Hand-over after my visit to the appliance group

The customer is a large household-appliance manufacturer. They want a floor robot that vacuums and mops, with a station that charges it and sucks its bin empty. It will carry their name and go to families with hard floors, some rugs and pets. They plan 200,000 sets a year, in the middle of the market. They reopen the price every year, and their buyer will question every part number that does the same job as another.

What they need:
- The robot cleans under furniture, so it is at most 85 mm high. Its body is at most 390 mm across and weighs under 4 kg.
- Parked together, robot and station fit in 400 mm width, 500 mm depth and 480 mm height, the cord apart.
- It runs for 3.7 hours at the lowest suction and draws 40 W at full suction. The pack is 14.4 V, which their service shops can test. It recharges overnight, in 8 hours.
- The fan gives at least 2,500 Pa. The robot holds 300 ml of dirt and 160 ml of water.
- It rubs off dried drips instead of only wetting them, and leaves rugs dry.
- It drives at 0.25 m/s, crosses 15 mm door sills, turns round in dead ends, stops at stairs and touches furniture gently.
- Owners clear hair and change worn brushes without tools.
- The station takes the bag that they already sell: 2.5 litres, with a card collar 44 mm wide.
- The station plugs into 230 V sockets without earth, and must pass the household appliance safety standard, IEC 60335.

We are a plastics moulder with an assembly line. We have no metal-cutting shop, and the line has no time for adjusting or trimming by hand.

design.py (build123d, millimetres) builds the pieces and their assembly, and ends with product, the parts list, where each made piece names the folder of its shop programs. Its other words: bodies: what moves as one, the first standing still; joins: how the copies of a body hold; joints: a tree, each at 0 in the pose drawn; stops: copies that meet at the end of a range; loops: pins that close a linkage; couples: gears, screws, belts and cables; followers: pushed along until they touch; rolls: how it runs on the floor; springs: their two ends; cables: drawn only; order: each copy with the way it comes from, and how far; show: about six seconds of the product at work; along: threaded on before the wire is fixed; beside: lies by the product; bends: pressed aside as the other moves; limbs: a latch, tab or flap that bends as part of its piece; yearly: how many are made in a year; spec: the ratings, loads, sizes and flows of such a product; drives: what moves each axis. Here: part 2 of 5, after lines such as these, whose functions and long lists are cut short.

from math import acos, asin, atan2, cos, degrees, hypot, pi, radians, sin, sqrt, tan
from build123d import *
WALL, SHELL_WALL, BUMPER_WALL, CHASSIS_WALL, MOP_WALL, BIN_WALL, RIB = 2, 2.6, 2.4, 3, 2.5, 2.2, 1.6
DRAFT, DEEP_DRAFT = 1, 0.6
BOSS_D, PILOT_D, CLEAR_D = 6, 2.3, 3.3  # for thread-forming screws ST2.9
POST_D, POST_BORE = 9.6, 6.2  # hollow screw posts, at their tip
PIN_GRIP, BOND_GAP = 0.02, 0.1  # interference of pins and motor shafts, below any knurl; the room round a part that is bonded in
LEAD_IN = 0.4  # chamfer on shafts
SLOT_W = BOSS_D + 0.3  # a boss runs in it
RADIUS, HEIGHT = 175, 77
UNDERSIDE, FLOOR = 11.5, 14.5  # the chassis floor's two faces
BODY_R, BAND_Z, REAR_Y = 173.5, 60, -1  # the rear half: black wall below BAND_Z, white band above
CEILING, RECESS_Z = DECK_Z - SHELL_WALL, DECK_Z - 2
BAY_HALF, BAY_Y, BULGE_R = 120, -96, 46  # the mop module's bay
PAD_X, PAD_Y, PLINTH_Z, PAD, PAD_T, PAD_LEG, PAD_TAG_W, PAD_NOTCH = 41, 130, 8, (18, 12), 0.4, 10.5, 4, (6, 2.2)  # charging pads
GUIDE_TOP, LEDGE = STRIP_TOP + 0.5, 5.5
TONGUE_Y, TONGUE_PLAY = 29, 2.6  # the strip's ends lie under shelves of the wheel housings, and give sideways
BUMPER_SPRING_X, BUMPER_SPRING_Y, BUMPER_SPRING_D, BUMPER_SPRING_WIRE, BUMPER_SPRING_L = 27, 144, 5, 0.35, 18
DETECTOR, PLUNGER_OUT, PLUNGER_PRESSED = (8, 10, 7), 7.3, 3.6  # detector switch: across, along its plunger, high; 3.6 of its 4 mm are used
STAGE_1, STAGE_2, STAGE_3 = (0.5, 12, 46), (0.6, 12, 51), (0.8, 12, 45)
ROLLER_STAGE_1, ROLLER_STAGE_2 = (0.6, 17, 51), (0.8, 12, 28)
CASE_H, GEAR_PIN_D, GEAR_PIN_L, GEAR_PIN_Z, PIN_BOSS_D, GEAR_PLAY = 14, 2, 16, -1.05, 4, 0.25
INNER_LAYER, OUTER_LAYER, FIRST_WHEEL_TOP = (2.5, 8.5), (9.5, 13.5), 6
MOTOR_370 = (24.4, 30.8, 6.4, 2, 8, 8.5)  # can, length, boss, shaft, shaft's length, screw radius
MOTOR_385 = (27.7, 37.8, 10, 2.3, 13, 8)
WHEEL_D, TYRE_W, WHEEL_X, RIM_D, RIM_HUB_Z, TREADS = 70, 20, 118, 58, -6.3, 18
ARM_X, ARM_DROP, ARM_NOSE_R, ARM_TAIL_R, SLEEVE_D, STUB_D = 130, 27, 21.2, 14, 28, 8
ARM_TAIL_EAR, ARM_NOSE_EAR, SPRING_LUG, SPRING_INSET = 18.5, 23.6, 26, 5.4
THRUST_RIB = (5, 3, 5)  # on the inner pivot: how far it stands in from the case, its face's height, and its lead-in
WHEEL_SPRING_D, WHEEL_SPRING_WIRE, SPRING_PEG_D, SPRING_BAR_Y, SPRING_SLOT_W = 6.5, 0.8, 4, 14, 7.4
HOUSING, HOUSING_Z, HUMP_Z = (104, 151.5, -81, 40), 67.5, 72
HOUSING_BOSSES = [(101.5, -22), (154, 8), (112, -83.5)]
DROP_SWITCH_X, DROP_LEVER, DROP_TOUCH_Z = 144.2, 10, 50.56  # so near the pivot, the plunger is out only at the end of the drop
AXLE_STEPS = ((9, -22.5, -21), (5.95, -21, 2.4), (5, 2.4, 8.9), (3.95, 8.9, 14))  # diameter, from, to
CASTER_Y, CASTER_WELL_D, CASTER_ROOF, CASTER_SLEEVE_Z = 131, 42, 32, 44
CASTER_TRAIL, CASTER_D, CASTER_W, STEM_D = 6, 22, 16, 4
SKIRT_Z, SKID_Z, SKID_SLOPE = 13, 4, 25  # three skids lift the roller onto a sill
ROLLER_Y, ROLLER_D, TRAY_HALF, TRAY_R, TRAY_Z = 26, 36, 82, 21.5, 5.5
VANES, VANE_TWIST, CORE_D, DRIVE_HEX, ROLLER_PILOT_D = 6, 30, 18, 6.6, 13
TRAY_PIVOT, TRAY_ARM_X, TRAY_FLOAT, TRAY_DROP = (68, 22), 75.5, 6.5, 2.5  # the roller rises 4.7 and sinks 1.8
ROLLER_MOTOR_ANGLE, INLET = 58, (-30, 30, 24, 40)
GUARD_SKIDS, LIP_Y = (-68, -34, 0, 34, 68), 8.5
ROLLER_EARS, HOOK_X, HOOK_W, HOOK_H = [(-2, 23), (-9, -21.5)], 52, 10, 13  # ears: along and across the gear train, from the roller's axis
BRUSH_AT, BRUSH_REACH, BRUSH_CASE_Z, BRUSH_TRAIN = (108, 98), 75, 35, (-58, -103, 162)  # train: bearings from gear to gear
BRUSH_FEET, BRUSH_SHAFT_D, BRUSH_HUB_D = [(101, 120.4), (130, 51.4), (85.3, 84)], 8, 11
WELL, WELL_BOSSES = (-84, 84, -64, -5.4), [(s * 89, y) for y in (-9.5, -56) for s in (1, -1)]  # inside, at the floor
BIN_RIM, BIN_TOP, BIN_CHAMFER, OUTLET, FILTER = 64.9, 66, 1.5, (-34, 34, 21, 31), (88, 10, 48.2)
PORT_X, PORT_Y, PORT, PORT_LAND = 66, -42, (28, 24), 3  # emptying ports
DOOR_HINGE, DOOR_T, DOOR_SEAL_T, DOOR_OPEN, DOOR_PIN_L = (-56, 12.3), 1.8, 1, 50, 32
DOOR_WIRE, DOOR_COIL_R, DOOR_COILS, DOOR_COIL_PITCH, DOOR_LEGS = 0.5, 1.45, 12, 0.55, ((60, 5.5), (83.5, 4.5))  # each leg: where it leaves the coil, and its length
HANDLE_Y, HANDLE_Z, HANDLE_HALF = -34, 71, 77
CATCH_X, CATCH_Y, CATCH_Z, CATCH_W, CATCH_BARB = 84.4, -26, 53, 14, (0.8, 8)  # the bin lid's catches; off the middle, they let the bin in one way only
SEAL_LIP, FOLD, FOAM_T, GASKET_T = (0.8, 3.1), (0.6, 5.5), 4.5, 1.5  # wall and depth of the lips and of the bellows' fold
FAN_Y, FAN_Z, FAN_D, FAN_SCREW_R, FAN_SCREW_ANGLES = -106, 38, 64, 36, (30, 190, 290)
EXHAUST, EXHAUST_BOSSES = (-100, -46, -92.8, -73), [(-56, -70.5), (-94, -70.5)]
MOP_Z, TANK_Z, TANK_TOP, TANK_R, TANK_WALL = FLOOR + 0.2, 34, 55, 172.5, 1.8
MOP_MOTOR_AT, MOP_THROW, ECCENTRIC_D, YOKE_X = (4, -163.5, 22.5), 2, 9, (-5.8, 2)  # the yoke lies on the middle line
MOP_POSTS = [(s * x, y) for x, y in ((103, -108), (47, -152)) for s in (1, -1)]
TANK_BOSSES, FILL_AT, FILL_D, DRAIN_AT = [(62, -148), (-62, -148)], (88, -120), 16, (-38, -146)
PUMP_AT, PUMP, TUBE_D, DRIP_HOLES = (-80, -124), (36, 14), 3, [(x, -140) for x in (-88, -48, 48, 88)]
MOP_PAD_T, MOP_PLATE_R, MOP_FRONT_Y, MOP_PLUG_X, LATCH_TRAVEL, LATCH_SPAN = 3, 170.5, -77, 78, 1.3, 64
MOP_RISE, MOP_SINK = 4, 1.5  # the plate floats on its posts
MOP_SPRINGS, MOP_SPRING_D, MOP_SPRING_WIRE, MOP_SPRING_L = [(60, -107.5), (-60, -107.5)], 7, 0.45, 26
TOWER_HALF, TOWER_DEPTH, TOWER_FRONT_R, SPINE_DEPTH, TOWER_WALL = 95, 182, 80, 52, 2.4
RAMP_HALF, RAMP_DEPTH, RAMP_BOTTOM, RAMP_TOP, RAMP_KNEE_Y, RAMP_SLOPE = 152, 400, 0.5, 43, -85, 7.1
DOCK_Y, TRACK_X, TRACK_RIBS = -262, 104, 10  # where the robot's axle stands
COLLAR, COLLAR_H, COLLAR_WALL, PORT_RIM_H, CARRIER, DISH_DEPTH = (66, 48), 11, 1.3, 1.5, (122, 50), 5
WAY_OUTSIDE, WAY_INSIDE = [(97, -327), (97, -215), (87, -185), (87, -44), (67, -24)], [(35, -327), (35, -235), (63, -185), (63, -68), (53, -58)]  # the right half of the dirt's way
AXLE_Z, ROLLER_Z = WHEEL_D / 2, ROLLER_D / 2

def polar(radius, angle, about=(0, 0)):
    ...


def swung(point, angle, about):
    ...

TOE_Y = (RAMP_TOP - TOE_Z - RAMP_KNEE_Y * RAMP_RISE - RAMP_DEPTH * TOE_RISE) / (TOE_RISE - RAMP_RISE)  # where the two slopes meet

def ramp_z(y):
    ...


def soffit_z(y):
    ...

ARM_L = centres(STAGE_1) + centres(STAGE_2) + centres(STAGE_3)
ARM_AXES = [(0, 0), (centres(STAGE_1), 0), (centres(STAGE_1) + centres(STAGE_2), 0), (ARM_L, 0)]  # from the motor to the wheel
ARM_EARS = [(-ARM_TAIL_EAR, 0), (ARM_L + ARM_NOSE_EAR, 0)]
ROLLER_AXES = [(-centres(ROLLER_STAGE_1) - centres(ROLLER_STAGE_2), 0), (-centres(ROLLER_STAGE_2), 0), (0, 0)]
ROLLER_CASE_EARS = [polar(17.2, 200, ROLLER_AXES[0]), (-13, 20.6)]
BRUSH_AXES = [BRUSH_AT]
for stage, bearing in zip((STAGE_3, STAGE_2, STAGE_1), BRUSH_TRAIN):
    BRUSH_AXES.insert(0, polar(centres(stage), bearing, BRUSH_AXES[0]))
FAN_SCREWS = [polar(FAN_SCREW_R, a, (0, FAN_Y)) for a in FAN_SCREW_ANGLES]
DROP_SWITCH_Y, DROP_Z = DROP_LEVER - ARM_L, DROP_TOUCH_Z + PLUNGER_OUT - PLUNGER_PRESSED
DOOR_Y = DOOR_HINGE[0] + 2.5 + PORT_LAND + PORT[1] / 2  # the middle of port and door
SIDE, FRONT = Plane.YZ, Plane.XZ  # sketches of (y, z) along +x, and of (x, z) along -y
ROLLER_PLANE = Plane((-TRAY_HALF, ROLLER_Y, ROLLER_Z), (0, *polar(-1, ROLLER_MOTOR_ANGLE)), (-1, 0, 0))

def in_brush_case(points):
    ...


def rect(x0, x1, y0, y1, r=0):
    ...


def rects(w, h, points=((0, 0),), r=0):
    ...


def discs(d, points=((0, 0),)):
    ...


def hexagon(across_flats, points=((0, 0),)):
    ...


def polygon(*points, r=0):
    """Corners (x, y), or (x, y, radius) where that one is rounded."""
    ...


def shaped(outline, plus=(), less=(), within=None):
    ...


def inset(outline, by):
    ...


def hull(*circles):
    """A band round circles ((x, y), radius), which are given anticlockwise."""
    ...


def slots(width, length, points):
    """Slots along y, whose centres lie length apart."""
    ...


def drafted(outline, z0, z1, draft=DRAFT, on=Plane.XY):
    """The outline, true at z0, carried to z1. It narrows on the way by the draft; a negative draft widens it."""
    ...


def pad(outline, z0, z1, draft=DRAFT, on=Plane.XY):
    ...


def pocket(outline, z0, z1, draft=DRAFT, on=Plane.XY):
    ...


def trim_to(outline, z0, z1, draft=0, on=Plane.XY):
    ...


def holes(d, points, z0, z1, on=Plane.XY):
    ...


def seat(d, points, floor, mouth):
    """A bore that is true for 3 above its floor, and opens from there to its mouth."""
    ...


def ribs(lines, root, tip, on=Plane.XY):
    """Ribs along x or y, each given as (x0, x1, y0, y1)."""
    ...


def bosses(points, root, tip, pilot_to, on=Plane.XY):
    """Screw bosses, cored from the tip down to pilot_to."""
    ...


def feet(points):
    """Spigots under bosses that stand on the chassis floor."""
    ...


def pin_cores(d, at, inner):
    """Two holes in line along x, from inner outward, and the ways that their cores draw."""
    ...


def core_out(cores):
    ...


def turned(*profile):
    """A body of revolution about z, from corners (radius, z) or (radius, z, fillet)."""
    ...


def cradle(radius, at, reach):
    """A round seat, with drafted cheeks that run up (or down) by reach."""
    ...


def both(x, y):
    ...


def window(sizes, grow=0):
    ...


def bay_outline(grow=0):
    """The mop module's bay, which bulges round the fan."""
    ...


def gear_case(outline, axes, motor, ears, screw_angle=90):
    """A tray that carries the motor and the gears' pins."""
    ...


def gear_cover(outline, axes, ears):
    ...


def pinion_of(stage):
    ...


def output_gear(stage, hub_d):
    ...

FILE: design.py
# ================================================================ Drive wheels


def arm_outline():
    return hull((ARM_AXES[0], ARM_TAIL_R), (ARM_AXES[-1], ARM_NOSE_R))


def hook_groove(side=1):
    """The groove for the spring's hook, behind the arm's peg, carried on upward."""
    return drafted(rect(-SPRING_PEG_D, 0.8 - SPRING_PEG_D / 2, side * (SPRING_LUG - 2.5), side * 80), SPRING_INSET - 0.7, SPRING_INSET + 0.7, 0)[0]


def make_arm_case_right():
    reach, face, lead_in = THRUST_RIB
    knee = SLEEVE_D / 2 + face
    with BuildPart() as case:
        pad(rect(-ARM_TAIL_EAR, -ARM_TAIL_R + 1, -1, 1), 0, CASE_H)
        pad(shaped(discs(SLEEVE_D - 0.1), less=[discs(MOTOR_370[0] + 0.3)]), 0, -9, DEEP_DRAFT)  # the inner pivot, round the motor
        ribs([(x, x, ARM_TAIL_R - 1, SPRING_LUG - 5.6) for x in (-3.2, 3.2)], WALL, SPRING_INSET + 3)  # these keep the spring's lug from twisting
        gear_case(arm_outline(), ARM_AXES, MOTOR_370, ARM_EARS)
        pad(shaped(hull(((0, ARM_TAIL_R), 7), ((0, SPRING_LUG), 3.2)), less=[discs(2 * ARM_TAIL_R - 2)]), WALL, -1.4, 0)
        pad(shaped(discs(6, [(0, SPRING_LUG)]), within=rect(-4, 0, 0, 40)), WALL, SPRING_INSET - 1, 0)  # backs the peg up to the hook
        pad(discs(SPRING_PEG_D, [(0, SPRING_LUG)]), WALL, SPRING_INSET + 3, DEEP_DRAFT)
        add(hook_groove(), mode=Mode.SUBTRACT)
        ribs([(0, 0, SLEEVE_D / 2, knee + lead_in)], 0, -reach)  # it bears on the pivot's cap, and keeps the arm from sliding inward
        pocket(polygon((knee, -reach), (knee + lead_in + RIB, -reach), (knee + lead_in + RIB, -1.4), (knee + lead_in, -1.4)), -RIB, RIB, 0, SIDE)
        pad(discs(14, ARM_AXES[-1:]), 0, -6)
        seat(9.94, ARM_AXES[-1:], 0, -6)
        holes(6.6, ARM_AXES[-1:], 0, WALL)
    return case.part


def make_arm_case_left():
    with BuildPart() as case:
        add(mirror(make_arm_case_right(), Plane.XZ, mode=Mode.PRIVATE))
    return case.part


def make_arm_cover():
    with BuildPart() as cover:
        gear_cover(shaped(arm_outline(), plus=[rect(-ARM_TAIL_EAR, 0, -2.5, 2.5)]), ARM_AXES, ARM_EARS)
        pad(discs(STUB_D), CASE_H + WALL, CASE_H + WALL + 5, DEEP_DRAFT)  # the outer pivot
        pocket(discs(STUB_D - 4), CASE_H, CASE_H + 5)
        pad(discs(11.4, ARM_AXES[-1:]), CASE_H, CASE_H - 4.8)
        holes(7.94, ARM_AXES[-1:], CASE_H - 4.8, CASE_H - 0.8)
        holes(4.6, ARM_AXES[-1:], CASE_H - 0.8, CASE_H + 0.4)
    return cover.part


def make_axle():  # knurled where rim and gear sit
    with BuildPart() as axle:
        for d, z0, z1 in AXLE_STEPS:
            pad(discs(d), z0, z1, 0)
        chamfer(axle.edges().group_by(Axis.Z)[-1], LEAD_IN)
    return axle.part


TYRE_Z = WHEEL_X - ARM_X + TYRE_W / 2, WHEEL_X - ARM_X - TYRE_W / 2  # outboard and inboard face


def rim_body():
    """The rim before it is hollowed: a drum with keys for the tyre."""
    with BuildPart() as drum:
        pad(discs(RIM_D), TYRE_Z[0], TYRE_Z[1] + 1)
        pad(discs(2.4, [polar(RIM_D / 2 - 0.2, 30 * k) for k in range(12)]), TYRE_Z[0], TYRE_Z[1] + 4)
    return drum.part


def make_rim():
    face = TYRE_Z[1] + 1
    with BuildPart() as rim:
        add(rim_body())
        pocket(discs(RIM_D - 2 * WALL), TYRE_Z[0], face + WALL)
        pad(discs(11), face + WALL, RIM_HUB_Z)
        with PolarLocations(0, 6):
            pad(rect(5, RIM_D / 2 - 1.6, -0.7, 0.7), face + WALL, face + 9)
        seat(AXLE_STEPS[1][0] - 0.08, [(0, 0)], RIM_HUB_Z, face)
    return rim.part


def make_tyre():  # two staggered rows of blocks
    middle, block = sum(TYRE_Z) / 2, shaped(discs(WHEEL_D), within=rect(RIM_D / 2 + 2, WHEEL_D, -4.2, 4.2))
    with BuildPart() as tyre:
        pad(discs(WHEEL_D - 5), TYRE_Z[0], TYRE_Z[1] + 1, 0)
        for row, face in enumerate((TYRE_Z[0], TYRE_Z[1] + 1)):
            with PolarLocations(0, TREADS, start_angle=90 + row * 180 / TREADS):
                pad(block, middle, face, 0)
        add(rim_body(), mode=Mode.SUBTRACT)
    return tyre.part


SPRING_X, SPRING_Z = ARM_X + SPRING_INSET, AXLE_Z + SPRING_LUG


def spring_slot(side=1, start=-ARM_L - 7):
    return rect(side * (SPRING_X - SPRING_SLOT_W / 2), side * (SPRING_X + SPRING_SLOT_W / 2), start, SPRING_BAR_Y + 6)


def housing_body(side=1):
    """The housing's outside, sunk to the middle of the spring's bar."""
    with BuildPart() as body:
        pad(rect(side * HOUSING[0], side * HOUSING[1], *HOUSING[2:], 5), FLOOR, HOUSING_Z, DEEP_DRAFT)
        pocket(spring_slot(side, SPRING_BAR_Y - 6), SPRING_Z, HOUSING_Z, -DEEP_DRAFT)
    return body.part


def shelf(side=1):
    return rect(side * (HOUSING[1] - 1), side * (HOUSING[1] + 8.5), TONGUE_Y - 8, TONGUE_Y + 4, 1)


def make_wheel_housing_right():
    x0, x1, y0, y1 = HOUSING
    roof, nose, tail = HOUSING_Z - WALL, ARM_NOSE_EAR, polar(ARM_TAIL_EAR, 180 - ARM_DROP, (-ARM_L, AXLE_Z))
    with BuildPart() as housing:
        add(housing_body())
        pad(rect(x0 + 0.7, ARM_X + 1.4, -22, 22, 3), HOUSING_Z, HUMP_Z)
        bosses(HOUSING_BOSSES, FLOOR, FLOOR + 9, FLOOR)
        feet(HOUSING_BOSSES)
        pad(shelf(), GUIDE_TOP, GUIDE_TOP + WALL, 0)  # over the bumper's end
        pocket(inset(rect(*HOUSING, 5), 1.8), FLOOR, roof, DEEP_DRAFT)
        pocket(rect(x0 + 2.5, ARM_X - 0.4, -20.2, 20.2, 1.5), roof, HUMP_Z, DEEP_DRAFT)  # the top shell closes it, 2.1 over the tyre
        # the caps of the two pivots
        pad(rect(ARM_X - 7.8, ARM_X - 5.2, -ARM_L - 14.4, -ARM_L + 14.4), roof, AXLE_Z + 5, DEEP_DRAFT)
        pocket(cradle(SLEEVE_D / 2 + 0.2, (-ARM_L, AXLE_Z), -25), x0 - 1, ARM_X - 4, 0, SIDE)
        pocket(rect(x1 - 5, x1 + 1, -ARM_L - 6.6, -ARM_L + 6.6), FLOOR, AXLE_Z, DEEP_DRAFT)
        pocket(shaped(discs(STUB_D + 0.4, [(-ARM_L, AXLE_Z)])), x1 - 4, x1 + 1, 0, SIDE)
        # the arm's two stops, and the socket of the wheel-drop switch
        pad(rects(12, 2.4, [(ARM_X + 7, nose)]), roof, AXLE_Z + BOSS_D / 2 + 0.2, DEEP_DRAFT)
        pad(rects(12, 2.2, [(ARM_X + 7, tail[0])]), roof, tail[1] + BOSS_D / 2 + 0.2, DEEP_DRAFT)
        pad(rects(DETECTOR[2] + 3.8, DETECTOR[0] + 3.4, [(DROP_SWITCH_X + 0.4, DROP_SWITCH_Y)]), HOUSING_Z, DROP_Z + 3, DEEP_DRAFT)
        pocket(rects(DETECTOR[2] + BOND_GAP, DETECTOR[0] + BOND_GAP, [(DROP_SWITCH_X, DROP_SWITCH_Y)]), DROP_Z + 3, HOUSING_Z, -DEEP_DRAFT)
        # the spring goes in through a slot in the roof, and is hooked on a bar between two cheeks
        pad(rect(ARM_X - 0.3, SPRING_X + SPRING_SLOT_W / 2 + WALL, SPRING_BAR_Y - 4, nose), roof, SPRING_Z - 2.5, DEEP_DRAFT)
        pocket(spring_slot(), SPRING_Z, HOUSING_Z, -DEEP_DRAFT)
        pocket(spring_slot(), SPRING_Z, SPRING_Z - 2.5, 0)
        pad(discs(SPRING_PEG_D, [(SPRING_BAR_Y, SPRING_Z)]), SPRING_X - SPRING_SLOT_W / 2 - 0.5, SPRING_X + SPRING_SLOT_W / 2 + 0.5, 0, SIDE)
    return housing.part


def make_wheel_housing_left():
    with BuildPart() as housing:
        add(mirror(make_wheel_housing_right(), Plane.YZ, mode=Mode.PRIVATE))
    return housing.part


def coil(outer, wire, length):
    with BuildPart() as spring:
        pad(shaped(discs(outer), less=[discs(outer - 2 * wire)]), 0, length, 0)
    return spring.part


WHEEL_SPRING_L = ARM_L + SPRING_BAR_Y - SPRING_PEG_D


def make_wheel_spring():
    return coil(WHEEL_SPRING_D, WHEEL_SPRING_WIRE, WHEEL_SPRING_L)


def make_mop_spring():
    return coil(MOP_SPRING_D, MOP_SPRING_WIRE, MOP_SPRING_L)


def make_bumper_spring():
    return coil(BUMPER_SPRING_D, BUMPER_SPRING_WIRE, BUMPER_SPRING_L)


# ================================================================ Caster; the origin lies on the floor under its stem

FORK_TOP = CASTER_ROOF
STEM_Z, STEM_HEAD = (FORK_TOP - 8, CASTER_SLEEVE_Z + 0.3), (7, 1.5)


def caster_cores():
    """The pin's seats in the cheeks."""
    return pin_cores(2.94, (-CASTER_TRAIL, CASTER_D / 2), CASTER_W / 2)


def make_caster_fork():
    skid, bow = lambda y: (y, SKID_Z + y * tan(radians(SKID_SLOPE))), (SKIRT_Z - SKID_Z) / tan(radians(SKID_SLOPE))
    with BuildPart() as fork:
        for s in (1, -1):  # the cheeks, and a rib ahead of the roller
            pad(rect(s * (CASTER_W / 2 + 0.1), s * (CASTER_W / 2 + 3), -15.2, 15.2), FORK_TOP - 7.9, SKID_Z, DEEP_DRAFT)
        pad(rect(-1.2, 1.2, CASTER_D / 2 - CASTER_TRAIL + 1.2, bow), FORK_TOP - 7.9, SKID_Z, DEEP_DRAFT)
        trim_to(polygon((-16, FORK_TOP), (-16, SKIRT_Z), (-9, SKID_Z), skid(0), skid(bow), (bow, FORK_TOP)), -20, 20, 0, SIDE)
        add(turned((0, 0), (19.4, 0), (19.1, FORK_TOP - 7, 3.5), (0, FORK_TOP - 7)), mode=Mode.INTERSECT)
        with BuildPart():
            add(turned((0, SKIRT_Z), (19.8, SKIRT_Z), (19.5, FORK_TOP - 6, 4), (4.5, FORK_TOP - 5), (4.3, FORK_TOP), (0, FORK_TOP)))
            add(turned((0, SKIRT_Z), (18, SKIRT_Z), (17.7, FORK_TOP - 8, 2.5), (0, FORK_TOP - 8)), mode=Mode.SUBTRACT)
        holes(STEM_D - 0.08, [(0, 0)], FORK_TOP - 8, FORK_TOP)
        core_out(caster_cores())
    return fork.part


def make_caster_roller():
    r, w = CASTER_D / 2, CASTER_W / 2
    with BuildPart() as roller:
        with BuildSketch(Plane.XZ):
            with BuildLine():
                ThreePointArc((r - 1.5, -w + 0.4), (r, 0), (r - 1.5, w - 0.4))
                Polyline((r - 1.5, w - 0.4), (3.2, w - 0.4), (3.1, w), (1.68, w), (1.6, 0), (1.68, -w), (3.1, -w), (3.2, -w + 0.4), (r - 1.5, -w + 0.4))
            make_face()
        revolve(axis=Axis.Z)
        for s in (1, -1):
            pocket(shaped(discs(CASTER_D - 6.4), less=[discs(7)]), s * w, s * 1)
    return roller.part


def make_caster_stem():  # knurled in the fork; greased in its sleeve and on the fork's thrust face
    with BuildPart() as stem:
        pad(discs(STEM_D), *STEM_Z, 0)
        pad(discs(STEM_HEAD[0]), STEM_Z[1], STEM_Z[1] + STEM_HEAD[1], 0)
        chamfer(stem.edges().group_by(Axis.Z)[0], LEAD_IN)
    return stem.part


# ================================================================ Main roller and its floating tray


def tray_section(radius):
    return shaped(cradle(radius, (ROLLER_Y, ROLLER_Z), -16), within=rect(-50, 100, TRAY_Z, 100))


def on_tray(points):
    """Points of the gear case's face, as (y, z)."""
    return [tuple(ROLLER_PLANE.from_local_coords((*p, 0)))[1:] for p in points]


def tray_cores():
    """The side holes of the tray, carried on outward, and the ways that they draw."""
    with BuildPart() as left:
        pad(discs(PILOT_D, on_tray(ROLLER_EARS)), 8 - TRAY_HALF, -140, 0, SIDE)
        pad(discs(ROLLER_PILOT_D + 0.2, [(ROLLER_Y, ROLLER_Z)]), 2.5 - TRAY_HALF, -140, 0, SIDE)
        pad(discs(PIN_BOSS_D + 0.2, on_tray(ROLLER_AXES[1:2])), 2.5 - TRAY_HALF, -140, 0, SIDE)
        pad(discs(3 - 2 * PIN_GRIP, [TRAY_PIVOT]), 2 - TRAY_ARM_X, -140, 0, SIDE)
    with BuildPart() as right:
        pad(discs(3 - 2 * PIN_GRIP, [TRAY_PIVOT]), TRAY_ARM_X - 2, 140, 0, SIDE)
    with BuildPart() as rear:
        pad(window(INLET), -(ROLLER_Y - TRAY_R + 8), 60, 0, FRONT)
    return [(left.part, "-X"), (right.part, "+X"), (rear.part, "-Y")]


def tray_slides():
    """The left core also forms the steel under the two ears."""
    (left, way), *others = tray_cores()
    with BuildPart() as cheek:
        for y, z in on_tray(ROLLER_EARS):
            pad(rect(y - 5, y + 5, max(z - 13, TRAY_Z), z), 8 - TRAY_HALF, -140, 0, SIDE)
        pocket(tray_section(TRAY_R - 1), -TRAY_HALF, 0, 0, SIDE)
        add(left)
    return [(cheek.part, way), *others]


def make_roller_tray():
    rear, (pivot_y, pivot_z) = ROLLER_Y - TRAY_R, TRAY_PIVOT
    tail = swung((pivot_y + 12, FLOOR), TRAY_FLOAT, TRAY_PIVOT)
    sole = [swung((ROLLER_Y + y, FLOOR), -TRAY_DROP, TRAY_PIVOT) for y in (15, 31)]  # tail and sole are its two stops
    arm = polygon(*sole, (pivot_y - 4, FLOOR + 2), tail, (tail[0] - 0.3, pivot_z), (pivot_y + 2, pivot_z + 4.5), (ROLLER_Y + 15, pivot_z + 6))
    with BuildPart() as tray:
        pad(tray_section(TRAY_R), -TRAY_HALF, TRAY_HALF, 0, SIDE)
        trim_to(rects(2 * TRAY_HALF, 200), TRAY_Z, HEIGHT, DEEP_DRAFT)
        pad(rect(INLET[0] - 4, INLET[1] + 4, rear - 0.5, ROLLER_Y + 4, 3), TRAY_Z, INLET[3] + 4)  # the hood over the outlet
        for s in (1, -1):
            with BuildPart():
                pad(arm, s * (TRAY_ARM_X - 2), s * (TRAY_ARM_X + 2), 0, SIDE)
                trim_to(rects(3.1, 200, [(s * TRAY_ARM_X, 0)]), FLOOR, HEIGHT, DEEP_DRAFT)
        pad(rects(HOOK_W + 4, 2 * TRAY_R + 3, both(HOOK_X, ROLLER_Y)), TRAY_Z, TRAY_Z + HOOK_H, DEEP_DRAFT)  # ledges for the guard's hooks
        for y, z in on_tray(ROLLER_EARS):
            pad(hexagon(5.6, [(y, z)]), 8 - TRAY_HALF, -TRAY_HALF, DEEP_DRAFT, SIDE)
        with BuildPart(mode=Mode.SUBTRACT):
            pad(tray_section(TRAY_R - WALL), -TRAY_HALF, TRAY_HALF, 0, SIDE)
            trim_to(rect(WALL - TRAY_HALF, TRAY_HALF - 3.7, -100, 100), TRAY_Z, HEIGHT, DEEP_DRAFT)
        pocket(rect(INLET[0] - 2, INLET[1] + 2, rear + 1.5, ROLLER_Y + 2, 1), TRAY_Z, INLET[3] + 2)
        pocket(polygon((ROLLER_Y - 6.3, TRAY_Z), (ROLLER_Y + 6.3, TRAY_Z), (ROLLER_Y + 6, ROLLER_Z + 6), (ROLLER_Y - 6, ROLLER_Z + 6)), TRAY_HALF - 4, TRAY_HALF, 0, SIDE)
        core_out(tray_cores())
    return tray.part


GUARD_EDGE = TRAY_R + 1.7


def guard_slides():
    """The steel under the barbs, which draws out along the guard."""
    under = rect(ROLLER_Y - GUARD_EDGE - 0.2, ROLLER_Y + GUARD_EDGE + 0.2, TRAY_Z, TRAY_Z + HOOK_H + 0.9)
    return [(drafted(under, s * (HOOK_X - HOOK_W / 2 + 0.15), s * 200, 0, SIDE)[0], way) for s, way in ((1, "+X"), (-1, "-X"))]


def make_roller_guard():
    low, catch, front = TRAY_Z - WALL, TRAY_Z + HOOK_H, ROLLER_Y + GUARD_EDGE + 1.8
    outline = shaped(rect(0.4 - TRAY_HALF, TRAY_HALF, ROLLER_Y - GUARD_EDGE - 1.8, front, 2), plus=[rect(0, TRAY_HALF + 10, ROLLER_Y + 2, ROLLER_Y + 18, 3)])  # a finger pulls it off by this tab
    hook = [(0.2, TRAY_Z), (1.6, TRAY_Z), (1.3, catch + 3.2), (0.2, catch + 3.2), (-1, catch + 1.2), (-1, catch + 0.9), (0.2, catch - 0.3)]  # 0.7 to bend; its barb lets go at 6 N
    skid = polygon((front - 1, low), (front + 5, UNDERSIDE - 2.6), (front + 5, UNDERSIDE - 1.8), (front + 3, UNDERSIDE - 1.8), (front - 1.4, TRAY_Z), (front - 1.4, low))
    with BuildPart() as guard:
        pad(outline, low + 1, TRAY_Z, 0)
        pad(outline, low + 1, low, 45)
        pocket(rect(3 - TRAY_HALF, TRAY_HALF - 5, ROLLER_Y - 14, ROLLER_Y + 14, 2), low, TRAY_Z, 0)
        for x in GUARD_SKIDS:  # they lift the tray over a sill
            pad(skid, x - WALL / 2, x + WALL / 2, 0, SIDE)
        for x, _ in both(HOOK_X, 0):
            with BuildPart():
                for s in (1, -1):
                    pad(polygon(*[(ROLLER_Y + s * (GUARD_EDGE + y), z) for y, z in hook]), x - HOOK_W / 2, x + HOOK_W / 2, 0, SIDE)
                trim_to(rects(HOOK_W, 200, [(x, 0)]), TRAY_Z, HEIGHT, DEEP_DRAFT)
            pad(rects(1.4, 2, [(x - x / HOOK_X * (HOOK_W / 2 + 2.85), ROLLER_Y + s * GUARD_EDGE) for s in (1, -1)]), TRAY_Z, TRAY_Z + 2.6, 0)  # these stand beside the tray's ledges
    return guard.part


def make_guard_lip():  # a soft blade that trails on the floor behind the roller
    with BuildPart() as lip:
        pad(rects(2 * TRAY_HALF - 14, 5, r=1), TRAY_Z - WALL, TRAY_Z - WALL - 1, 0)
        pad(rects(2 * TRAY_HALF - 16, 0.8, [(0, 1.5)]), TRAY_Z - WALL - 1, 0, 0)
    return lip.part


CORE_Z = (-6.5, 8 - 2 * TRAY_HALF)  # along the roller, from the gear case's face


def core_body():
    with BuildPart() as body:
        pad(discs(CORE_D), CORE_Z[1], CORE_Z[0], DEEP_DRAFT)
    return body.part


def make_roller_core():
    with BuildPart() as core:
        add(core_body())
        pocket(discs(CORE_D - 4), CORE_Z[1], CORE_Z[0] - 10.5, DEEP_DRAFT)
        pocket(hexagon(DRIVE_HEX - 0.1), CORE_Z[0] - 8.5, CORE_Z[0], -6)  # flared, so that the roller tilts out
    return core.part


def make_roller_end_plug():  # z = 0 is the core's open end
    with BuildPart() as plug:
        pad(discs(CORE_D), 0, -1.7, 0)
        pad(discs(CORE_D - 3.94), 0, 6, DEEP_DRAFT)
        pocket(discs(CORE_D - 7), 6, 0)
        pad(discs(3.9), -1.7, -7.5, 0)
    return plug.part


def make_roller_sleeve():  # vanes in a V sweep the dirt to the middle
    middle, half = sum(CORE_Z) / 2, (CORE_Z[0] - CORE_Z[1]) / 2 - 1
    section = shaped(discs(CORE_D + 2.4), plus=[Rot(Z=360 * k / VANES) * rect(0, sqrt(ROLLER_D ** 2 / 4 - 0.8 ** 2), -0.8, 0.8) for k in range(VANES)])
    with BuildPart() as sleeve:
        add(Solid.extrude_linear_with_rotation(Pos(Z=middle) * section.face(), (0, 0, middle), (0, 0, half), VANE_TWIST))
        mirror(about=Plane.XY.offset(middle))
        add(core_body(), mode=Mode.SUBTRACT)
    return sleeve.part


def make_roller_bearing_cap():  # it stands in the tray's notch, on the guard
    with BuildPart() as cap:
        pad(polygon((-6.2, TRAY_Z - ROLLER_Z), (6.2, TRAY_Z - ROLLER_Z), (5.9, 6), (-5.9, 6)), 0, 4, DEEP_DRAFT)
        pad(rect(-8, 8, TRAY_Z - ROLLER_Z, 6.5, 1), 0, -2, 0)
        pocket(rect(-4.2, 4.2, TRAY_Z - ROLLER_Z + 1.8, -4, 0.5), 4, 0)
        holes(4.25, [(0, 0)], -2, 4)
    return cap.part


def roller_case_outline():
    return hull((ROLLER_AXES[0], 15), ((ROLLER_AXES[1][0], -0.01), 18.6), (ROLLER_AXES[2], 14.5), ((ROLLER_AXES[1][0], 0.01), 18.6))


def make_roller_gear_case():
    with BuildPart() as case:
        for x, y in ROLLER_EARS:
            pad(hull(((x, y), 3.4), ((x, y / 2), 4.5)), 0, WALL, 0)
        gear_case(roller_case_outline(), ROLLER_AXES, MOTOR_385, ROLLER_CASE_EARS)
        holes(CLEAR_D, ROLLER_EARS, 0, WALL)
        pad(discs(ROLLER_PILOT_D), 0, -6, DEEP_DRAFT)
        pocket(discs(8.16), WALL, -6, DEEP_DRAFT)
    return case.part


def make_roller_gear_cover():
    with BuildPart() as cover:
        gear_cover(roller_case_outline(), ROLLER_AXES, ROLLER_CASE_EARS)
        pad(rect(1.6, 4, -2, 2), CASE_H, INNER_LAYER[1] + 2 * GEAR_PLAY)  # takes the output gear's thrust
    return cover.part


def make_roller_pinion():
    with BuildPart() as pinion:
        pad(pinion_of(ROLLER_STAGE_1), OUTER_LAYER[0] - 2, OUTER_LAYER[1], 0)
        holes(MOTOR_385[3] - 2 * PIN_GRIP, [(0, 0)], 0, CASE_H)
    return pinion.part


def make_roller_gear():
    with BuildPart() as gear:
        output_gear(ROLLER_STAGE_2, 10)
        pad(discs(9), WALL + GEAR_PLAY, INNER_LAYER[1] + GEAR_PLAY, 0)
        pad(discs(7.94), WALL + GEAR_PLAY, -6.3, DEEP_DRAFT)
        pad(hexagon(DRIVE_HEX), -6.3, -14, DEEP_DRAFT)
        pocket(discs(4), OUTER_LAYER[0], -12, DEEP_DRAFT)
    return gear.part


# ================================================================ Side brush

BRUSH_LOCAL, BRUSH_EARS = in_brush_case(BRUSH_AXES), in_brush_case(BRUSH_FEET)
BRUSH_SCREW_ANGLE = 90 - BRUSH_TRAIN[2]
BRUSH_HUB, BRUSH_KEY_END = (17, 26.5, 29.5), 21.5  # down from the motor's face: the hub's top and its plate; the end of the hexagon
PRONG_D, PRONG_W, PRONG_GAP, PRONG_BARB, PRONG_BARB_Z = 4.8, 3, 2.4, 0.5, 27  # the brush clicks onto two prongs, and pulls off at 14 N


def brush_case_outline():
    return hull(*zip(BRUSH_LOCAL[::-1], (ARM_NOSE_R, 18.4, 14.6, ARM_TAIL_R)))


def make_brush_gear_case():
    with BuildPart() as case:
        gear_case(brush_case_outline(), BRUSH_LOCAL, MOTOR_370, BRUSH_EARS, BRUSH_SCREW_ANGLE)
        holes(5.2, [(0, 0)], 0, WALL)
    return case.part


def make_brush_gear_cover():
    with BuildPart() as cover:
        gear_cover(brush_case_outline(), BRUSH_LOCAL, BRUSH_EARS)
        pad(discs(11.6), CASE_H, INNER_LAYER[1] + GEAR_PLAY)
        pocket(discs(BRUSH_SHAFT_D + 0.2), INNER_LAYER[1], CASE_H + WALL, DEEP_DRAFT)
    return cover.part


def prong_slides():
    """The steel behind the prongs' barbs."""
    behind = rect(-PRONG_W / 2 - 0.4, PRONG_W / 2 + 0.4, BRUSH_KEY_END, PRONG_BARB_Z + PRONG_BARB)
    return [(drafted(behind, s * (PRONG_GAP / 2 + 0.2), s * 80, 0, SIDE)[0], way) for s, way in ((1, "+X"), (-1, "-X"))]


def make_brush_gear():
    r, tip = PRONG_D / 2, BRUSH_HUB[2] - 0.2
    with BuildPart() as gear:
        add(turned((0, BRUSH_KEY_END), (r, BRUSH_KEY_END), (r, PRONG_BARB_Z), (r + PRONG_BARB, PRONG_BARB_Z + PRONG_BARB), (r - 0.2, tip), (0, tip)))
        trim_to(rects(10, PRONG_W), BRUSH_KEY_END, tip, DEEP_DRAFT)
        pocket(rects(PRONG_GAP, 10), BRUSH_KEY_END, tip, -DEEP_DRAFT)
        pad(hexagon(6), BRUSH_HUB[0], BRUSH_KEY_END, DEEP_DRAFT)
        pad(discs(BRUSH_SHAFT_D), INNER_LAYER[1], BRUSH_HUB[0], DEEP_DRAFT)
        output_gear(STAGE_3, 10)
        pad(discs(9), WALL + GEAR_PLAY, INNER_LAYER[0], 0)
        pad(discs(5), WALL + GEAR_PLAY, 0, 0)
        pocket(discs(2.8), 0, BRUSH_HUB[0] + 1, DEEP_DRAFT)
    return gear.part


def make_side_brush():  # three legs, into which the tufts are bonded
    top, plate, bottom = BRUSH_HUB
    with BuildPart() as brush:
        pad(shaped(discs(18), plus=[Rot(Z=120 * k) * rect(0, 24, -2.4, 2.4, 1) for k in range(3)]), plate, bottom, 0)
        pad(discs(BRUSH_HUB_D), plate, top)
        pocket(hexagon(6.15), top, BRUSH_KEY_END + 0.3, DEEP_DRAFT)
        pocket(discs(PRONG_D + 0.2), PRONG_BARB_Z, BRUSH_KEY_END, -DEEP_DRAFT)
        holes(POST_BORE, [(0, 0)], PRONG_BARB_Z + 0.1, bottom)
        holes(PRONG_D + 0.2, [(0, 0)], PRONG_BARB_Z, bottom)
        with PolarLocations(0, 3):
            pocket(rect(14, 25, -1.3, 1.3), bottom, bottom - 1.6, 0)
    return brush.part


def make_bristle_tuft():  # the floor bends its outer third up
    top, floor, knee = BRUSH_HUB[2] - 1.6, BRUSH_CASE_Z, 52
    with BuildPart() as tuft:
        pad(polygon((14, top), (25, top), (knee, floor - 1.2), (BRUSH_REACH, floor - 0.8), (BRUSH_REACH, floor), (knee, floor), (24.5, top + 1.6), (14, top + 1.6)), -6, 6, 0, FRONT)
        trim_to(polygon((14, -1.25), (25, -1.25), (BRUSH_REACH - 0.2, -5), (BRUSH_REACH - 0.2, 5), (25, 1.25), (14, 1.25)), 0, BRUSH_CASE_Z)
    return tuft.part


# ================================================================ Bin, ducts and fan


def air_cores(grow=0):
    """The bin's and the well's two windows, carried on outward, and the ways that they draw."""
    return [(drafted(window(INLET, grow), -WELL[3] + 3.4, -60, 0, FRONT)[0], "+Y"), (drafted(window(OUTLET, grow), -WELL[2] - 3.4, 120, 0, FRONT)[0], "-Y")]


LIP_ROOM = sum(SEAL_LIP) + 0.5

def catch_room():
    return rects(2 * CATCH_X + 10, CATCH_W + 1.2, [(0, CATCH_Y)], 1)


def make_bin_well():
    with BuildPart() as well:
        pad(inset(rect(*WELL, 4), -2.6), FLOOR, CEILING, DEEP_DRAFT)
        bosses(WELL_BOSSES, FLOOR, FLOOR + 9, FLOOR)
        feet(WELL_BOSSES)
        pocket(rect(*WELL, 4), FLOOR, CEILING, -DEEP_DRAFT)
        pocket(catch_room(), CATCH_Z - 8, CEILING, -DEEP_DRAFT)
        core_out(air_cores(LIP_ROOM))
    return well.part


DUCT_Y = (WELL[3] + 2.5, ROLLER_Y - TRAY_R + 0.1)


def seal_lip(sizes):
    """A thin lip round a window, flared at 45 degrees. The bin bends it by 0.4, the suction presses it on, and its friction keeps the bin in."""
    pad(window(sizes, SEAL_LIP[0] * sqrt(2)), 0, -SEAL_LIP[1], -45)
    pocket(window(sizes), 0, -SEAL_LIP[1], -45)


def make_inlet_duct():  # a bellows of one fold, bonded to the well and to the floating tray with primer and flexible cyanoacrylate
    length, (wall, depth) = DUCT_Y[1] - DUCT_Y[0], FOLD
    slope = atan2(depth, length / 2 - 1)
    with BuildPart() as duct:
        seal_lip(INLET)
        pad(window(INLET, LIP_ROOM + 2), 0, 1, 0)
        pad(window(INLET, 3.5), length - 1, length, 0)
        for end in (1, length - 1):
            pad(window(INLET, wall / cos(slope)), end, length / 2, -degrees(slope))
            pocket(window(INLET), end, length / 2, -degrees(slope))
        pocket(window(INLET), 0, length, 0)
    return duct.part


def make_outlet_seal():  # the fan duct presses its flange, and the bin its lip
    with BuildPart() as seal:
        pad(rect(3 - BULGE_R, BULGE_R - 3, FLOOR, FAN_Z, 1), 0, 2.2, 0)
        pocket(window(OUTLET), 0, 2.2, 0)
        seal_lip(OUTLET)
    return seal.part


def bin_outline(wall=0):
    return inset(rect(*WELL, 4), 0.4 + wall)


FILTER_Y, BIN_FLOOR = WELL[2] + 5 + FILTER[1] / 2, FLOOR + BIN_WALL
FILTER_BACK = FILTER_Y - FILTER[1] / 2


def bin_slides():
    """The cores of its two air windows; and at each end the steel over the barb, with the pin for the door's lugs."""
    over = rect(CATCH_Y - CATCH_W / 2, CATCH_Y + CATCH_W / 2, CATCH_Z, BIN_RIM)
    pins = pin_cores(2 - PIN_GRIP, DOOR_HINGE, PORT_X - DOOR_PIN_L / 2)
    return air_cores() + [(Compound([pin, *drafted(over, s * (CATCH_X - 1), s * 200, 0, SIDE)]), way) for s, (pin, way) in zip((1, -1), pins)]


def make_bin():
    hinge_y, (back, front), tip = DOOR_HINGE[0], (WELL[2] + 0.4, WELL[3] - 0.4), CATCH_X + CATCH_BARB[0]
    lug = shaped(cradle(2.2, DOOR_HINGE, 5), within=rect(hinge_y - 5, hinge_y + 5, 0, FLOOR))
    with BuildPart() as dust_bin:
        pad(bin_outline(), FLOOR, BIN_RIM, -DEEP_DRAFT)
        for y, s in ((back, 1), (front, -1)):  # these chamfers pass the seals' lips
            pocket(polygon((y + s * BIN_CHAMFER, FLOOR), (y - s, FLOOR), (y - s, FLOOR + BIN_CHAMFER + 1)), -100, 100, 0, SIDE)
        pocket(bin_outline(BIN_WALL), BIN_FLOOR, BIN_RIM, -DEEP_DRAFT)
        for s in (1, -1):  # grooves for the filter and its foam, the barb for the lid's catch, and the door's lugs
            x, y = FILTER[0] / 2 + 0.1, FILTER_Y + FILTER[1] / 2 + 3.1
            guide = [(x - 3, WELL[2] + 1.2), (x + 2.5, WELL[2] + 1.2), (x + 2.5, y + 2.5), (x - 3, y + 2.5), (x - 3, y), (x, y), (x, FILTER_BACK), (x - 3, FILTER_BACK)]
            pad(polygon(*[(s * u, v) for u, v in guide]), BIN_FLOOR, BIN_RIM, DEEP_DRAFT)
            barb = [(CATCH_X - 1, CATCH_Z), (tip, CATCH_Z), (tip, CATCH_Z + 0.6), (CATCH_X - 1, CATCH_Z + 3.8)]
            pad(polygon(*[(s * u, z) for u, z in barb]), -CATCH_Y - CATCH_BARB[1] / 2, -CATCH_Y + CATCH_BARB[1] / 2, 0, FRONT)
            for side in (1, -1):
                pad(lug, s * PORT_X + side * (DOOR_PIN_L / 2 - 3), s * PORT_X + side * DOOR_PIN_L / 2, 0, SIDE)
        pad(rect(2 - FILTER[0] / 2, FILTER[0] / 2 - 2, WELL[2] + 1.2, FILTER_BACK), BIN_FLOOR, BIN_FLOOR + 2.1, 0)  # with the grooves and the lid's gasket, a closed seat for the filter
        pocket(rects(*PORT, both(PORT_X, DOOR_Y), 2), FLOOR, BIN_FLOOR, 0)
        core_out(air_cores() + pin_cores(2 - PIN_GRIP, DOOR_HINGE, PORT_X - DOOR_PIN_L / 2))
    return dust_bin.part


CATCH_FACE = [(CATCH_X - 0.15, BIN_TOP), (CATCH_X, CATCH_Z - 2), (CATCH_X + 3, CATCH_Z - 6.5)]  # its end stands off the bin, for a fingertip
BIN_FLARE = (BIN_TOP - FLOOR) * tan(radians(DEEP_DRAFT))


def handle_pin_cores():
    return pin_cores(2 - PIN_GRIP, (HANDLE_Y, HANDLE_Z), HANDLE_HALF)


def bin_lid_slides():
    """At each end the steel outside the catch, with the pin for the handle's lug."""
    outside = [*CATCH_FACE, (200, CATCH_FACE[-1][1]), (200, BIN_TOP)]
    blocks = [drafted(polygon(*[(s * x, z) for x, z in outside]), -CATCH_Y - CATCH_W / 2 - 2, -CATCH_Y + CATCH_W / 2 + 2, 0, FRONT) for s in (1, -1)]
    return [(Compound([pin, *block]), way) for block, (pin, way) in zip(blocks, handle_pin_cores())]


def make_bin_lid():
    top = BIN_TOP + WALL
    catch = [(CATCH_X - 1, top), (CATCH_X - 1, BIN_TOP), *CATCH_FACE, (CATCH_X + 4.1, CATCH_Z - 5.7), (CATCH_X + 1.4, CATCH_Z - 1.6), (CATCH_X + 1.25, top)]  # 6 N lifts it off its barb
    with BuildPart() as lid:
        pad(bin_outline(-BIN_FLARE), BIN_TOP, top, 0)
        ribs([(-HANDLE_HALF, HANDLE_HALF, y, y) for y in (WELL[3] - 5, HANDLE_Y)], BIN_TOP, BIN_TOP - 4)
        for s in (1, -1):
            pad(polygon(*[(s * x, z) for x, z in catch]), -CATCH_Y - CATCH_W / 2, -CATCH_Y + CATCH_W / 2, 0, FRONT)
        pocket(rects(CATCH_BARB[1] + 0.4, 4, [(CATCH_Y, CATCH_Z + 2)]), -100, 100, 0, SIDE)
        pad(rects(3, 7, both(HANDLE_HALF + 1.8, HANDLE_Y)), top, HANDLE_Z + 2.8)
        core_out(handle_pin_cores())
        pad(rects(8, 2, both(40, HANDLE_Y - 24)), top, HANDLE_Z - 2.4, 0)  # the handle lies on these
    return lid.part


def make_bin_gasket():  # it seals the rim and the filter's top
    filter_top = rect(-FILTER[0] / 2 - 2.3, FILTER[0] / 2 + 2.3, WELL[2], FILTER_Y + FILTER[1] / 2)
    with BuildPart() as gasket:
        pad(shaped(bin_outline(-BIN_FLARE), less=[shaped(bin_outline(3.2 - BIN_FLARE), less=[filter_top])]), 0, GASKET_T, 0)
    return gasket.part


FLAP_ROOT = INLET[3] + 1 - BIN_FLOOR


def make_inlet_flap():  # bonded along its top; the air bends it inward, and it keeps the dirt in when the fan stops
    with BuildPart() as flap:
        pad(rect(INLET[0] - 3, INLET[1] + 3, INLET[2] - 2 - BIN_FLOOR, FLAP_ROOT + 7, 2), 0, 0.5, 0)
    return flap.part


def handle_cores():
    return pin_cores(2.15, (0, 0), HANDLE_HALF - 6.5)


def make_bin_handle():  # about its pins
    with BuildPart() as handle:
        outline = shaped(rect(-HANDLE_HALF, HANDLE_HALF, -26, 20, 6), less=[rect(6 - HANDLE_HALF, HANDLE_HALF - 6, -18.5, 30, 3)])
        for s in (1, -1):
            pad(outline, 0, s * 2.4, 0)
        trim_to(shaped(rect(-30, 0, -2.4, 2.4), plus=[discs(4.8)]), -90, 90, 0, SIDE)
        core_out(handle_cores())
    return handle.part


DOOR_TOP = FLOOR - DOOR_HINGE[1] - 0.75 * DOOR_SEAL_T
DOOR_COIL_L = (DOOR_COILS + (DOOR_LEGS[1][0] - DOOR_LEGS[0][0]) / 360) * DOOR_COIL_PITCH


def door_outline():
    return rects(PORT[0] + 2 * PORT_LAND, PORT[1] + 2 * PORT_LAND, [(0, DOOR_Y - DOOR_HINGE[0])], 2)


def door_cores():
    return pin_cores(2.15, (0, 0), DOOR_COIL_L / 2)


def make_emptying_flap():  # a stiff door, about its pin; its spring holds 40 g of dirt, and the station's suction opens it at 1 kPa
    heel = polar(3, 180 + DOOR_OPEN - degrees(asin((FLOOR - DOOR_HINGE[1] - 0.6) / 3)))  # meets the bin when the door is open
    knuckle = shaped(hull(((0, 0), 2), (heel, 0.6)), plus=[rect(0, 3, DOOR_TOP - DOOR_T, DOOR_TOP)])
    with BuildPart() as door:
        pad(shaped(door_outline(), less=[rects(DOOR_COIL_L + 1.6, 8)]), DOOR_TOP - DOOR_T, DOOR_TOP, 0)
        for s in (1, -1):
            pad(knuckle, s * (DOOR_COIL_L / 2 + 0.8), s * (DOOR_PIN_L / 2 - 3.3), 0, SIDE)
        core_out(door_cores())
    return door.part


def make_door_seal():
    with BuildPart() as seal:
        pad(shaped(door_outline(), less=[inset(door_outline(), PORT_LAND)]), 0, DOOR_SEAL_T, 0)
    return seal.part


def door_spring_legs():
    """Root, way and length of the leg under the door, and of the leg under the bin."""
    return [(Vector(*polar(DOOR_COIL_R, angle), s * DOOR_COIL_L / 2), Vector(*polar(s, angle + 90)), length) for s, (angle, length) in zip((-1, 1), DOOR_LEGS)]


def make_door_spring():
    with BuildPart() as spring:
        pad(shaped(discs(2 * DOOR_COIL_R + DOOR_WIRE + 0.04), less=[discs(2 * DOOR_COIL_R - DOOR_WIRE - 0.04)]), -(DOOR_COIL_L + DOOR_COIL_PITCH) / 2, (DOOR_COIL_L + DOOR_COIL_PITCH) / 2, 0)
        for root, way, length in door_spring_legs():
            pad(discs(DOOR_WIRE), 0, length, 0, Plane(root, z_dir=way))
    return spring.part


def make_filter_foam():  # squeezed in the grooves, it presses the filter onto its seat
    with BuildPart() as foam:
        pad(rects(FILTER[0], FILTER[2], r=1), 0, FOAM_T, 0)
    return foam.part


def make_fan_duct():  # the room between the bin's outlet and the fan's eye
    front = WELL[2] - 4.1
    outline = shaped(hull(((0, FAN_Y), BULGE_R - 3.2), ((0, 0), BULGE_R - 3.2)), within=rect(-60, 60, -200, front))
    with BuildPart() as duct:
        pad(outline, FLOOR, FAN_Z, DEEP_DRAFT)
        pocket(shaped(hull(((0, FAN_Y), BULGE_R - 5.2), ((0, 0), BULGE_R - 5.2))), FLOOR, FAN_Z - WALL, DEEP_DRAFT)
        bosses(FAN_SCREWS, FAN_Z - WALL, FLOOR, FAN_Z)
        feet(FAN_SCREWS)
        holes(30, [(0, FAN_Y)], FAN_Z - WALL, FAN_Z)
    return duct.part


def make_fan_gasket():
    with BuildPart() as gasket:
        pad(shaped(discs(44), less=[discs(30)]), 0, 2.2, 0)
    return gasket.part


def exhaust_core():
    return drafted(rect(EXHAUST[2] + 3, EXHAUST[3] - 3, FAN_Z + 3, FAN_Z + 20, 1), EXHAUST[1] - 3.4, 0, 0, SIDE)[0]


def make_exhaust_duct():  # it leads the air to the vents on the left
    x0, x1, y0, y1 = EXHAUST
    with BuildPart() as duct:
        pad(rect(*EXHAUST), FLOOR, BAND_Z + 1, DEEP_DRAFT)
        bosses(EXHAUST_BOSSES, FLOOR, FLOOR + 9, FLOOR)
        feet(EXHAUST_BOSSES)
        pocket(rect(x0 - 2, x1 - 2.4, y0 + 1.8, y1 - 1.8), FLOOR, BAND_Z - 1, DEEP_DRAFT)
        add(exhaust_core(), mode=Mode.SUBTRACT)
    return duct.part


# ================================================================ Mop module


def module_outline(radius, wall=0):
    return shaped(bay_outline(-0.5 - wall), within=discs(2 * (radius - wall)))


MOP_PLATE_TOP, YOKE_HALF = MOP_PAD_T + WALL, ECCENTRIC_D / 2 + 1.8


def make_mop_base():
    x, y, z = MOP_MOTOR_AT
    floor, spring_top = MOP_Z + WALL, MOP_PLATE_TOP + MOP_SPRING_L
    with BuildPart() as base:
        pad(module_outline(RADIUS), TANK_Z, MOP_Z, DEEP_DRAFT)
        pocket(module_outline(RADIUS, MOP_WALL), TANK_Z, floor, DEEP_DRAFT)
        # cradles for the motor and the pump
        with BuildPart():
            pad(rect(x - 1.6, x + 26, y - 9, y + 7.8), floor, z + 3)
            trim_to(module_outline(RADIUS, 1), floor, TANK_Z)
        pocket(rect(x, x + 24.2, y - 6, y + 6), floor, z + 3, -DEEP_DRAFT)
        pad(rects(2, 12.4, [(x + 4, y), (x + 18, y)]), floor, z - 5)
        pocket(cradle(2.3, (y, z), 6), x - 3, x + 30, 0, SIDE)
        pad(rect(x - 12.4, x - 10.6, y - 4, y + 4), floor, z + 3)  # keeps the eccentric on its shaft
        pad(rects(PUMP[0] + 3.4, PUMP[1] + 3.4, [PUMP_AT]), floor, floor + 5)
        pocket(rects(PUMP[0] + BOND_GAP, PUMP[1] + BOND_GAP, [PUMP_AT]), floor, floor + 5, -DEEP_DRAFT)
        # cups for the plate's springs, wide enough for their sway
        pad(discs(MOP_SPRING_D + 3.8, MOP_SPRINGS), spring_top + 1.6, floor, -4.5)
        pocket(discs(MOP_SPRING_D + 0.6, MOP_SPRINGS), spring_top, MOP_Z, -4.5)
        # slots for the plate's posts and yoke
        pocket(slots(SLOT_W, 2 * MOP_THROW, MOP_POSTS), MOP_Z, floor, 0)
        pocket(rect(YOKE_X[0] - 0.4, YOKE_X[1] + 0.3, y - YOKE_HALF - MOP_THROW - 0.2, y + YOKE_HALF + MOP_THROW + 0.2), MOP_Z, floor, 0)
        holes(TUBE_D, DRIP_HOLES, MOP_Z, floor)
        holes(CLEAR_D, TANK_BOSSES, MOP_Z, floor)
        pocket(rects(14, 8, [(MOP_PLUG_X, BAY_Y - 2)]), 21, TANK_Z, -DEEP_DRAFT)
    return base.part


def make_tank():  # 180 ml
    x, y, z = MOP_MOTOR_AT
    with BuildPart() as tank:
        pad(module_outline(TANK_R + 1), TANK_Z, TANK_TOP, -DEEP_DRAFT)
        pocket(module_outline(TANK_R + 1, TANK_WALL), TANK_Z + TANK_WALL, TANK_TOP, -DEEP_DRAFT)
        bosses(TANK_BOSSES, TANK_Z, MOP_Z + WALL, TANK_Z)
        pad(rects(1.6, 5, [(x + 4, y - 2), (x + 18, y - 2)]), TANK_Z, z + 5)  # these hold the motor down
        pad(discs(TUBE_D + 2.8, [DRAIN_AT]), TANK_Z, TANK_Z - 6)  # the tube is bonded into this socket
        holes(TUBE_D, [DRAIN_AT], TANK_Z - 6, TANK_Z)
        holes(1.6, [DRAIN_AT], TANK_Z, TANK_Z + TANK_WALL)
    return tank.part


def make_tank_lid():
    top, outline = TANK_TOP + WALL, module_outline(TANK_R + 1.2)
    with BuildPart() as lid:
        pad(outline, TANK_TOP, top, 0)
        pad(shaped(module_outline(TANK_R + 1, TANK_WALL), less=[module_outline(TANK_R + 1, TANK_WALL + 1.3)]), TANK_TOP, TANK_TOP - 1.5, 0)
        pad(shaped(outline, less=[discs(2 * TANK_R - 1.6), rects(116, 400)]), top, BAND_Z - 0.3, DEEP_DRAFT)
        holes(FILL_D, [FILL_AT], TANK_TOP, top)
    return lid.part


def make_fill_plug():
    with BuildPart() as plug:
        pad(hull(((0, 0), FILL_D / 2 + 2.5), ((-14, 0), 4)), 0, 1.5, 0)
        pad(discs(FILL_D + 0.5), 0, -5, 0)
        holes(FILL_D - 3.5, [(0, 0)], -5, 0)
        holes(0.8, [(0, 0)], 0, 1.5)  # air follows the water that is pumped out
    return plug.part


def make_tank_latch():  # a leaf on two feet; 5 N of the thumb press its barb down from behind the top shell's band
    top, inner = TANK_TOP + WALL, BODY_R - SHELL_WALL
    leaf, barb = top + LATCH_TRAVEL + 0.1, BAND_Z + LATCH_TRAVEL
    band = shaped(discs(2 * (TANK_R + 1.2)), less=[discs(2 * (TANK_R - 9))], within=rect(-56, 56, -200, 0))
    with BuildPart() as latch:
        pad(band, leaf, BAND_Z - 0.3, 0)
        pad(shaped(band, less=[rects(LATCH_SPAN, 400)]), top, leaf, 0)
        pad(shaped(discs(2 * (RADIUS + 0.4)), less=[discs(2 * TANK_R)], within=rect(-28, 28, -200, 0)), leaf, BAND_Z - 0.3, 0)
        pad(polygon((0.4 - inner, BAND_Z - 0.3), (0.4 - inner, barb), (1 - inner, barb), (4.6 - inner, BAND_Z - 0.3)), -8, 8, 0, SIDE)
    return latch.part


def make_eccentric():  # the shaft's flat lies on its thin side
    with BuildPart() as eccentric:
        pad(discs(ECCENTRIC_D, [(0, MOP_THROW)]), 2.5, 8.5, 0)
        pocket(shaped(discs(2.96), within=rect(-2, 2, -0.98, 2)), 2.5, 8.5, 0)
    return eccentric.part


def mop_outline():
    return shaped(discs(2 * MOP_PLATE_R), within=rect(-124, 124, -200, MOP_FRONT_Y, 10))


def make_mop_plate():  # it slides 4 along y, and floats on two springs that press it on the floor with 2.4 N
    top, (_, y, z) = MOP_PLATE_TOP, MOP_MOTOR_AT
    with BuildPart() as plate:
        pad(mop_outline(), MOP_PAD_T, top + 2)
        pocket(inset(mop_outline(), 1.6), top, top + 2, -DRAFT)
        pad(rects(12, 1.4, MOP_POSTS), top, MOP_Z - MOP_RISE)
        bosses(MOP_POSTS, top, MOP_Z + WALL + MOP_SINK, top)
        pad(discs(MOP_SPRING_D - 2 * MOP_SPRING_WIRE - 0.3, MOP_SPRINGS), top, top + 3)
        holes(3, MOP_SPRINGS, top, top + 3)
        for s in (1, -1):  # the yoke, and its two webs
            pad(rect(*YOKE_X, y + s * (ECCENTRIC_D / 2 - 0.08), y + s * YOKE_HALF), top, z + MOP_THROW + MOP_SINK + 0.3, DEEP_DRAFT)
        ribs([(x, x, y - ECCENTRIC_D / 2, y + ECCENTRIC_D / 2) for x in (YOKE_X[0] + 1.5, YOKE_X[1] - 1.5)], top, z - MOP_THROW - ECCENTRIC_D / 2 - MOP_RISE - 0.4)
        holes(6.5, DRIP_HOLES + TANK_BOSSES, MOP_PAD_T, top)
    return plate.part


def make_mop_pad():
    with BuildPart() as mop_pad:
        pad(inset(mop_outline(), -1.5), 0, MOP_PAD_T, 0)
    return mop_pad.part


# ================================================================ Station


def side_view(*points):
    """A (y, z) outline, carried right across the station."""
    return drafted(polygon(*points), -200, 200, 0, SIDE)


def under_ramp(drop):
    return side_view((10, -20), (10, RAMP_TOP - drop), (RAMP_KNEE_Y, RAMP_TOP - drop), (TOE_Y, ramp_z(TOE_Y) - drop), (-420, ramp_z(-420) - drop), (-420, -20))


def under_soffit(lift):
    return side_view((10, 0), (10, soffit_z(10) + lift), (-200, soffit_z(-200) + lift), (-200, 0))


def ramp_outline():
    right = [(TOWER_HALF + 0.3, 0, 10), (TOWER_HALF + 0.3, -108, 28), (RAMP_HALF, -150, 30), (RAMP_HALF, -RAMP_DEPTH, 50)]
    return polygon(*right, *[(-x, y, r) for x, y, r in right[::-1]])


PORTS = both(PORT_X, DOCK_Y + PORT_Y)
CARRIER_Y = DOCK_Y + PAD_Y - CARRIER[1] / 2
HOLLOW_AT, HOLLOW_R = (DOCK_Y - 3, AXLE_Z + 16), WHEEL_D / 2 + 2
BASE_TOP, BASE_SEAL_H = RAMP_BOTTOM + TOWER_WALL, 0.7 * GASKET_T


def ramp_body(wall):
    """The ramp's outside, or with a wall the room under it."""
    with BuildPart() as body:
        pad(inset(ramp_outline(), wall), RAMP_BOTTOM, RAMP_TOP + 1, DEEP_DRAFT)
        add(under_ramp(wall), mode=Mode.INTERSECT)
        for s in (1, -1):  # the wheels drop into these hollows
            with BuildPart(mode=Mode.PRIVATE) as hollow:
                pad(discs(2 * (HOLLOW_R + wall), [HOLLOW_AT]), 0, s * 200, 0, SIDE)
                trim_to(rect(s * (TRACK_X - wall), s * 190, -320, -200), 8, 40, -3)
            add(hollow.part, mode=Mode.SUBTRACT)
        with BuildPart(mode=Mode.PRIVATE) as groove:  # the caster's way up
            pad(rect(-15 - wall, 15 + wall, -345, CARRIER_Y + 8), 5, RAMP_TOP, -4)
            add(side_view((TOE_Y, ramp_z(TOE_Y) + 0.7 - wall), (CARRIER_Y + 20, ramp_z(CARRIER_Y + 20) - DISH_DEPTH - 0.5 - wall), (CARRIER_Y + 20, 60), (TOE_Y, 60)), mode=Mode.INTERSECT)
        add(groove.part, mode=Mode.SUBTRACT)
    return body.part


def base_post_z(y):
    return ramp_z(y) - TOWER_WALL - 9


def dirt_way(grow=0):
    """One leg from each port, 13 high at least; they join under the riser."""
    right = WAY_INSIDE[::-1] + WAY_OUTSIDE
    return inset(polygon(*right, *[(-x, y) for x, y in right[::-1]], r=5), -grow)
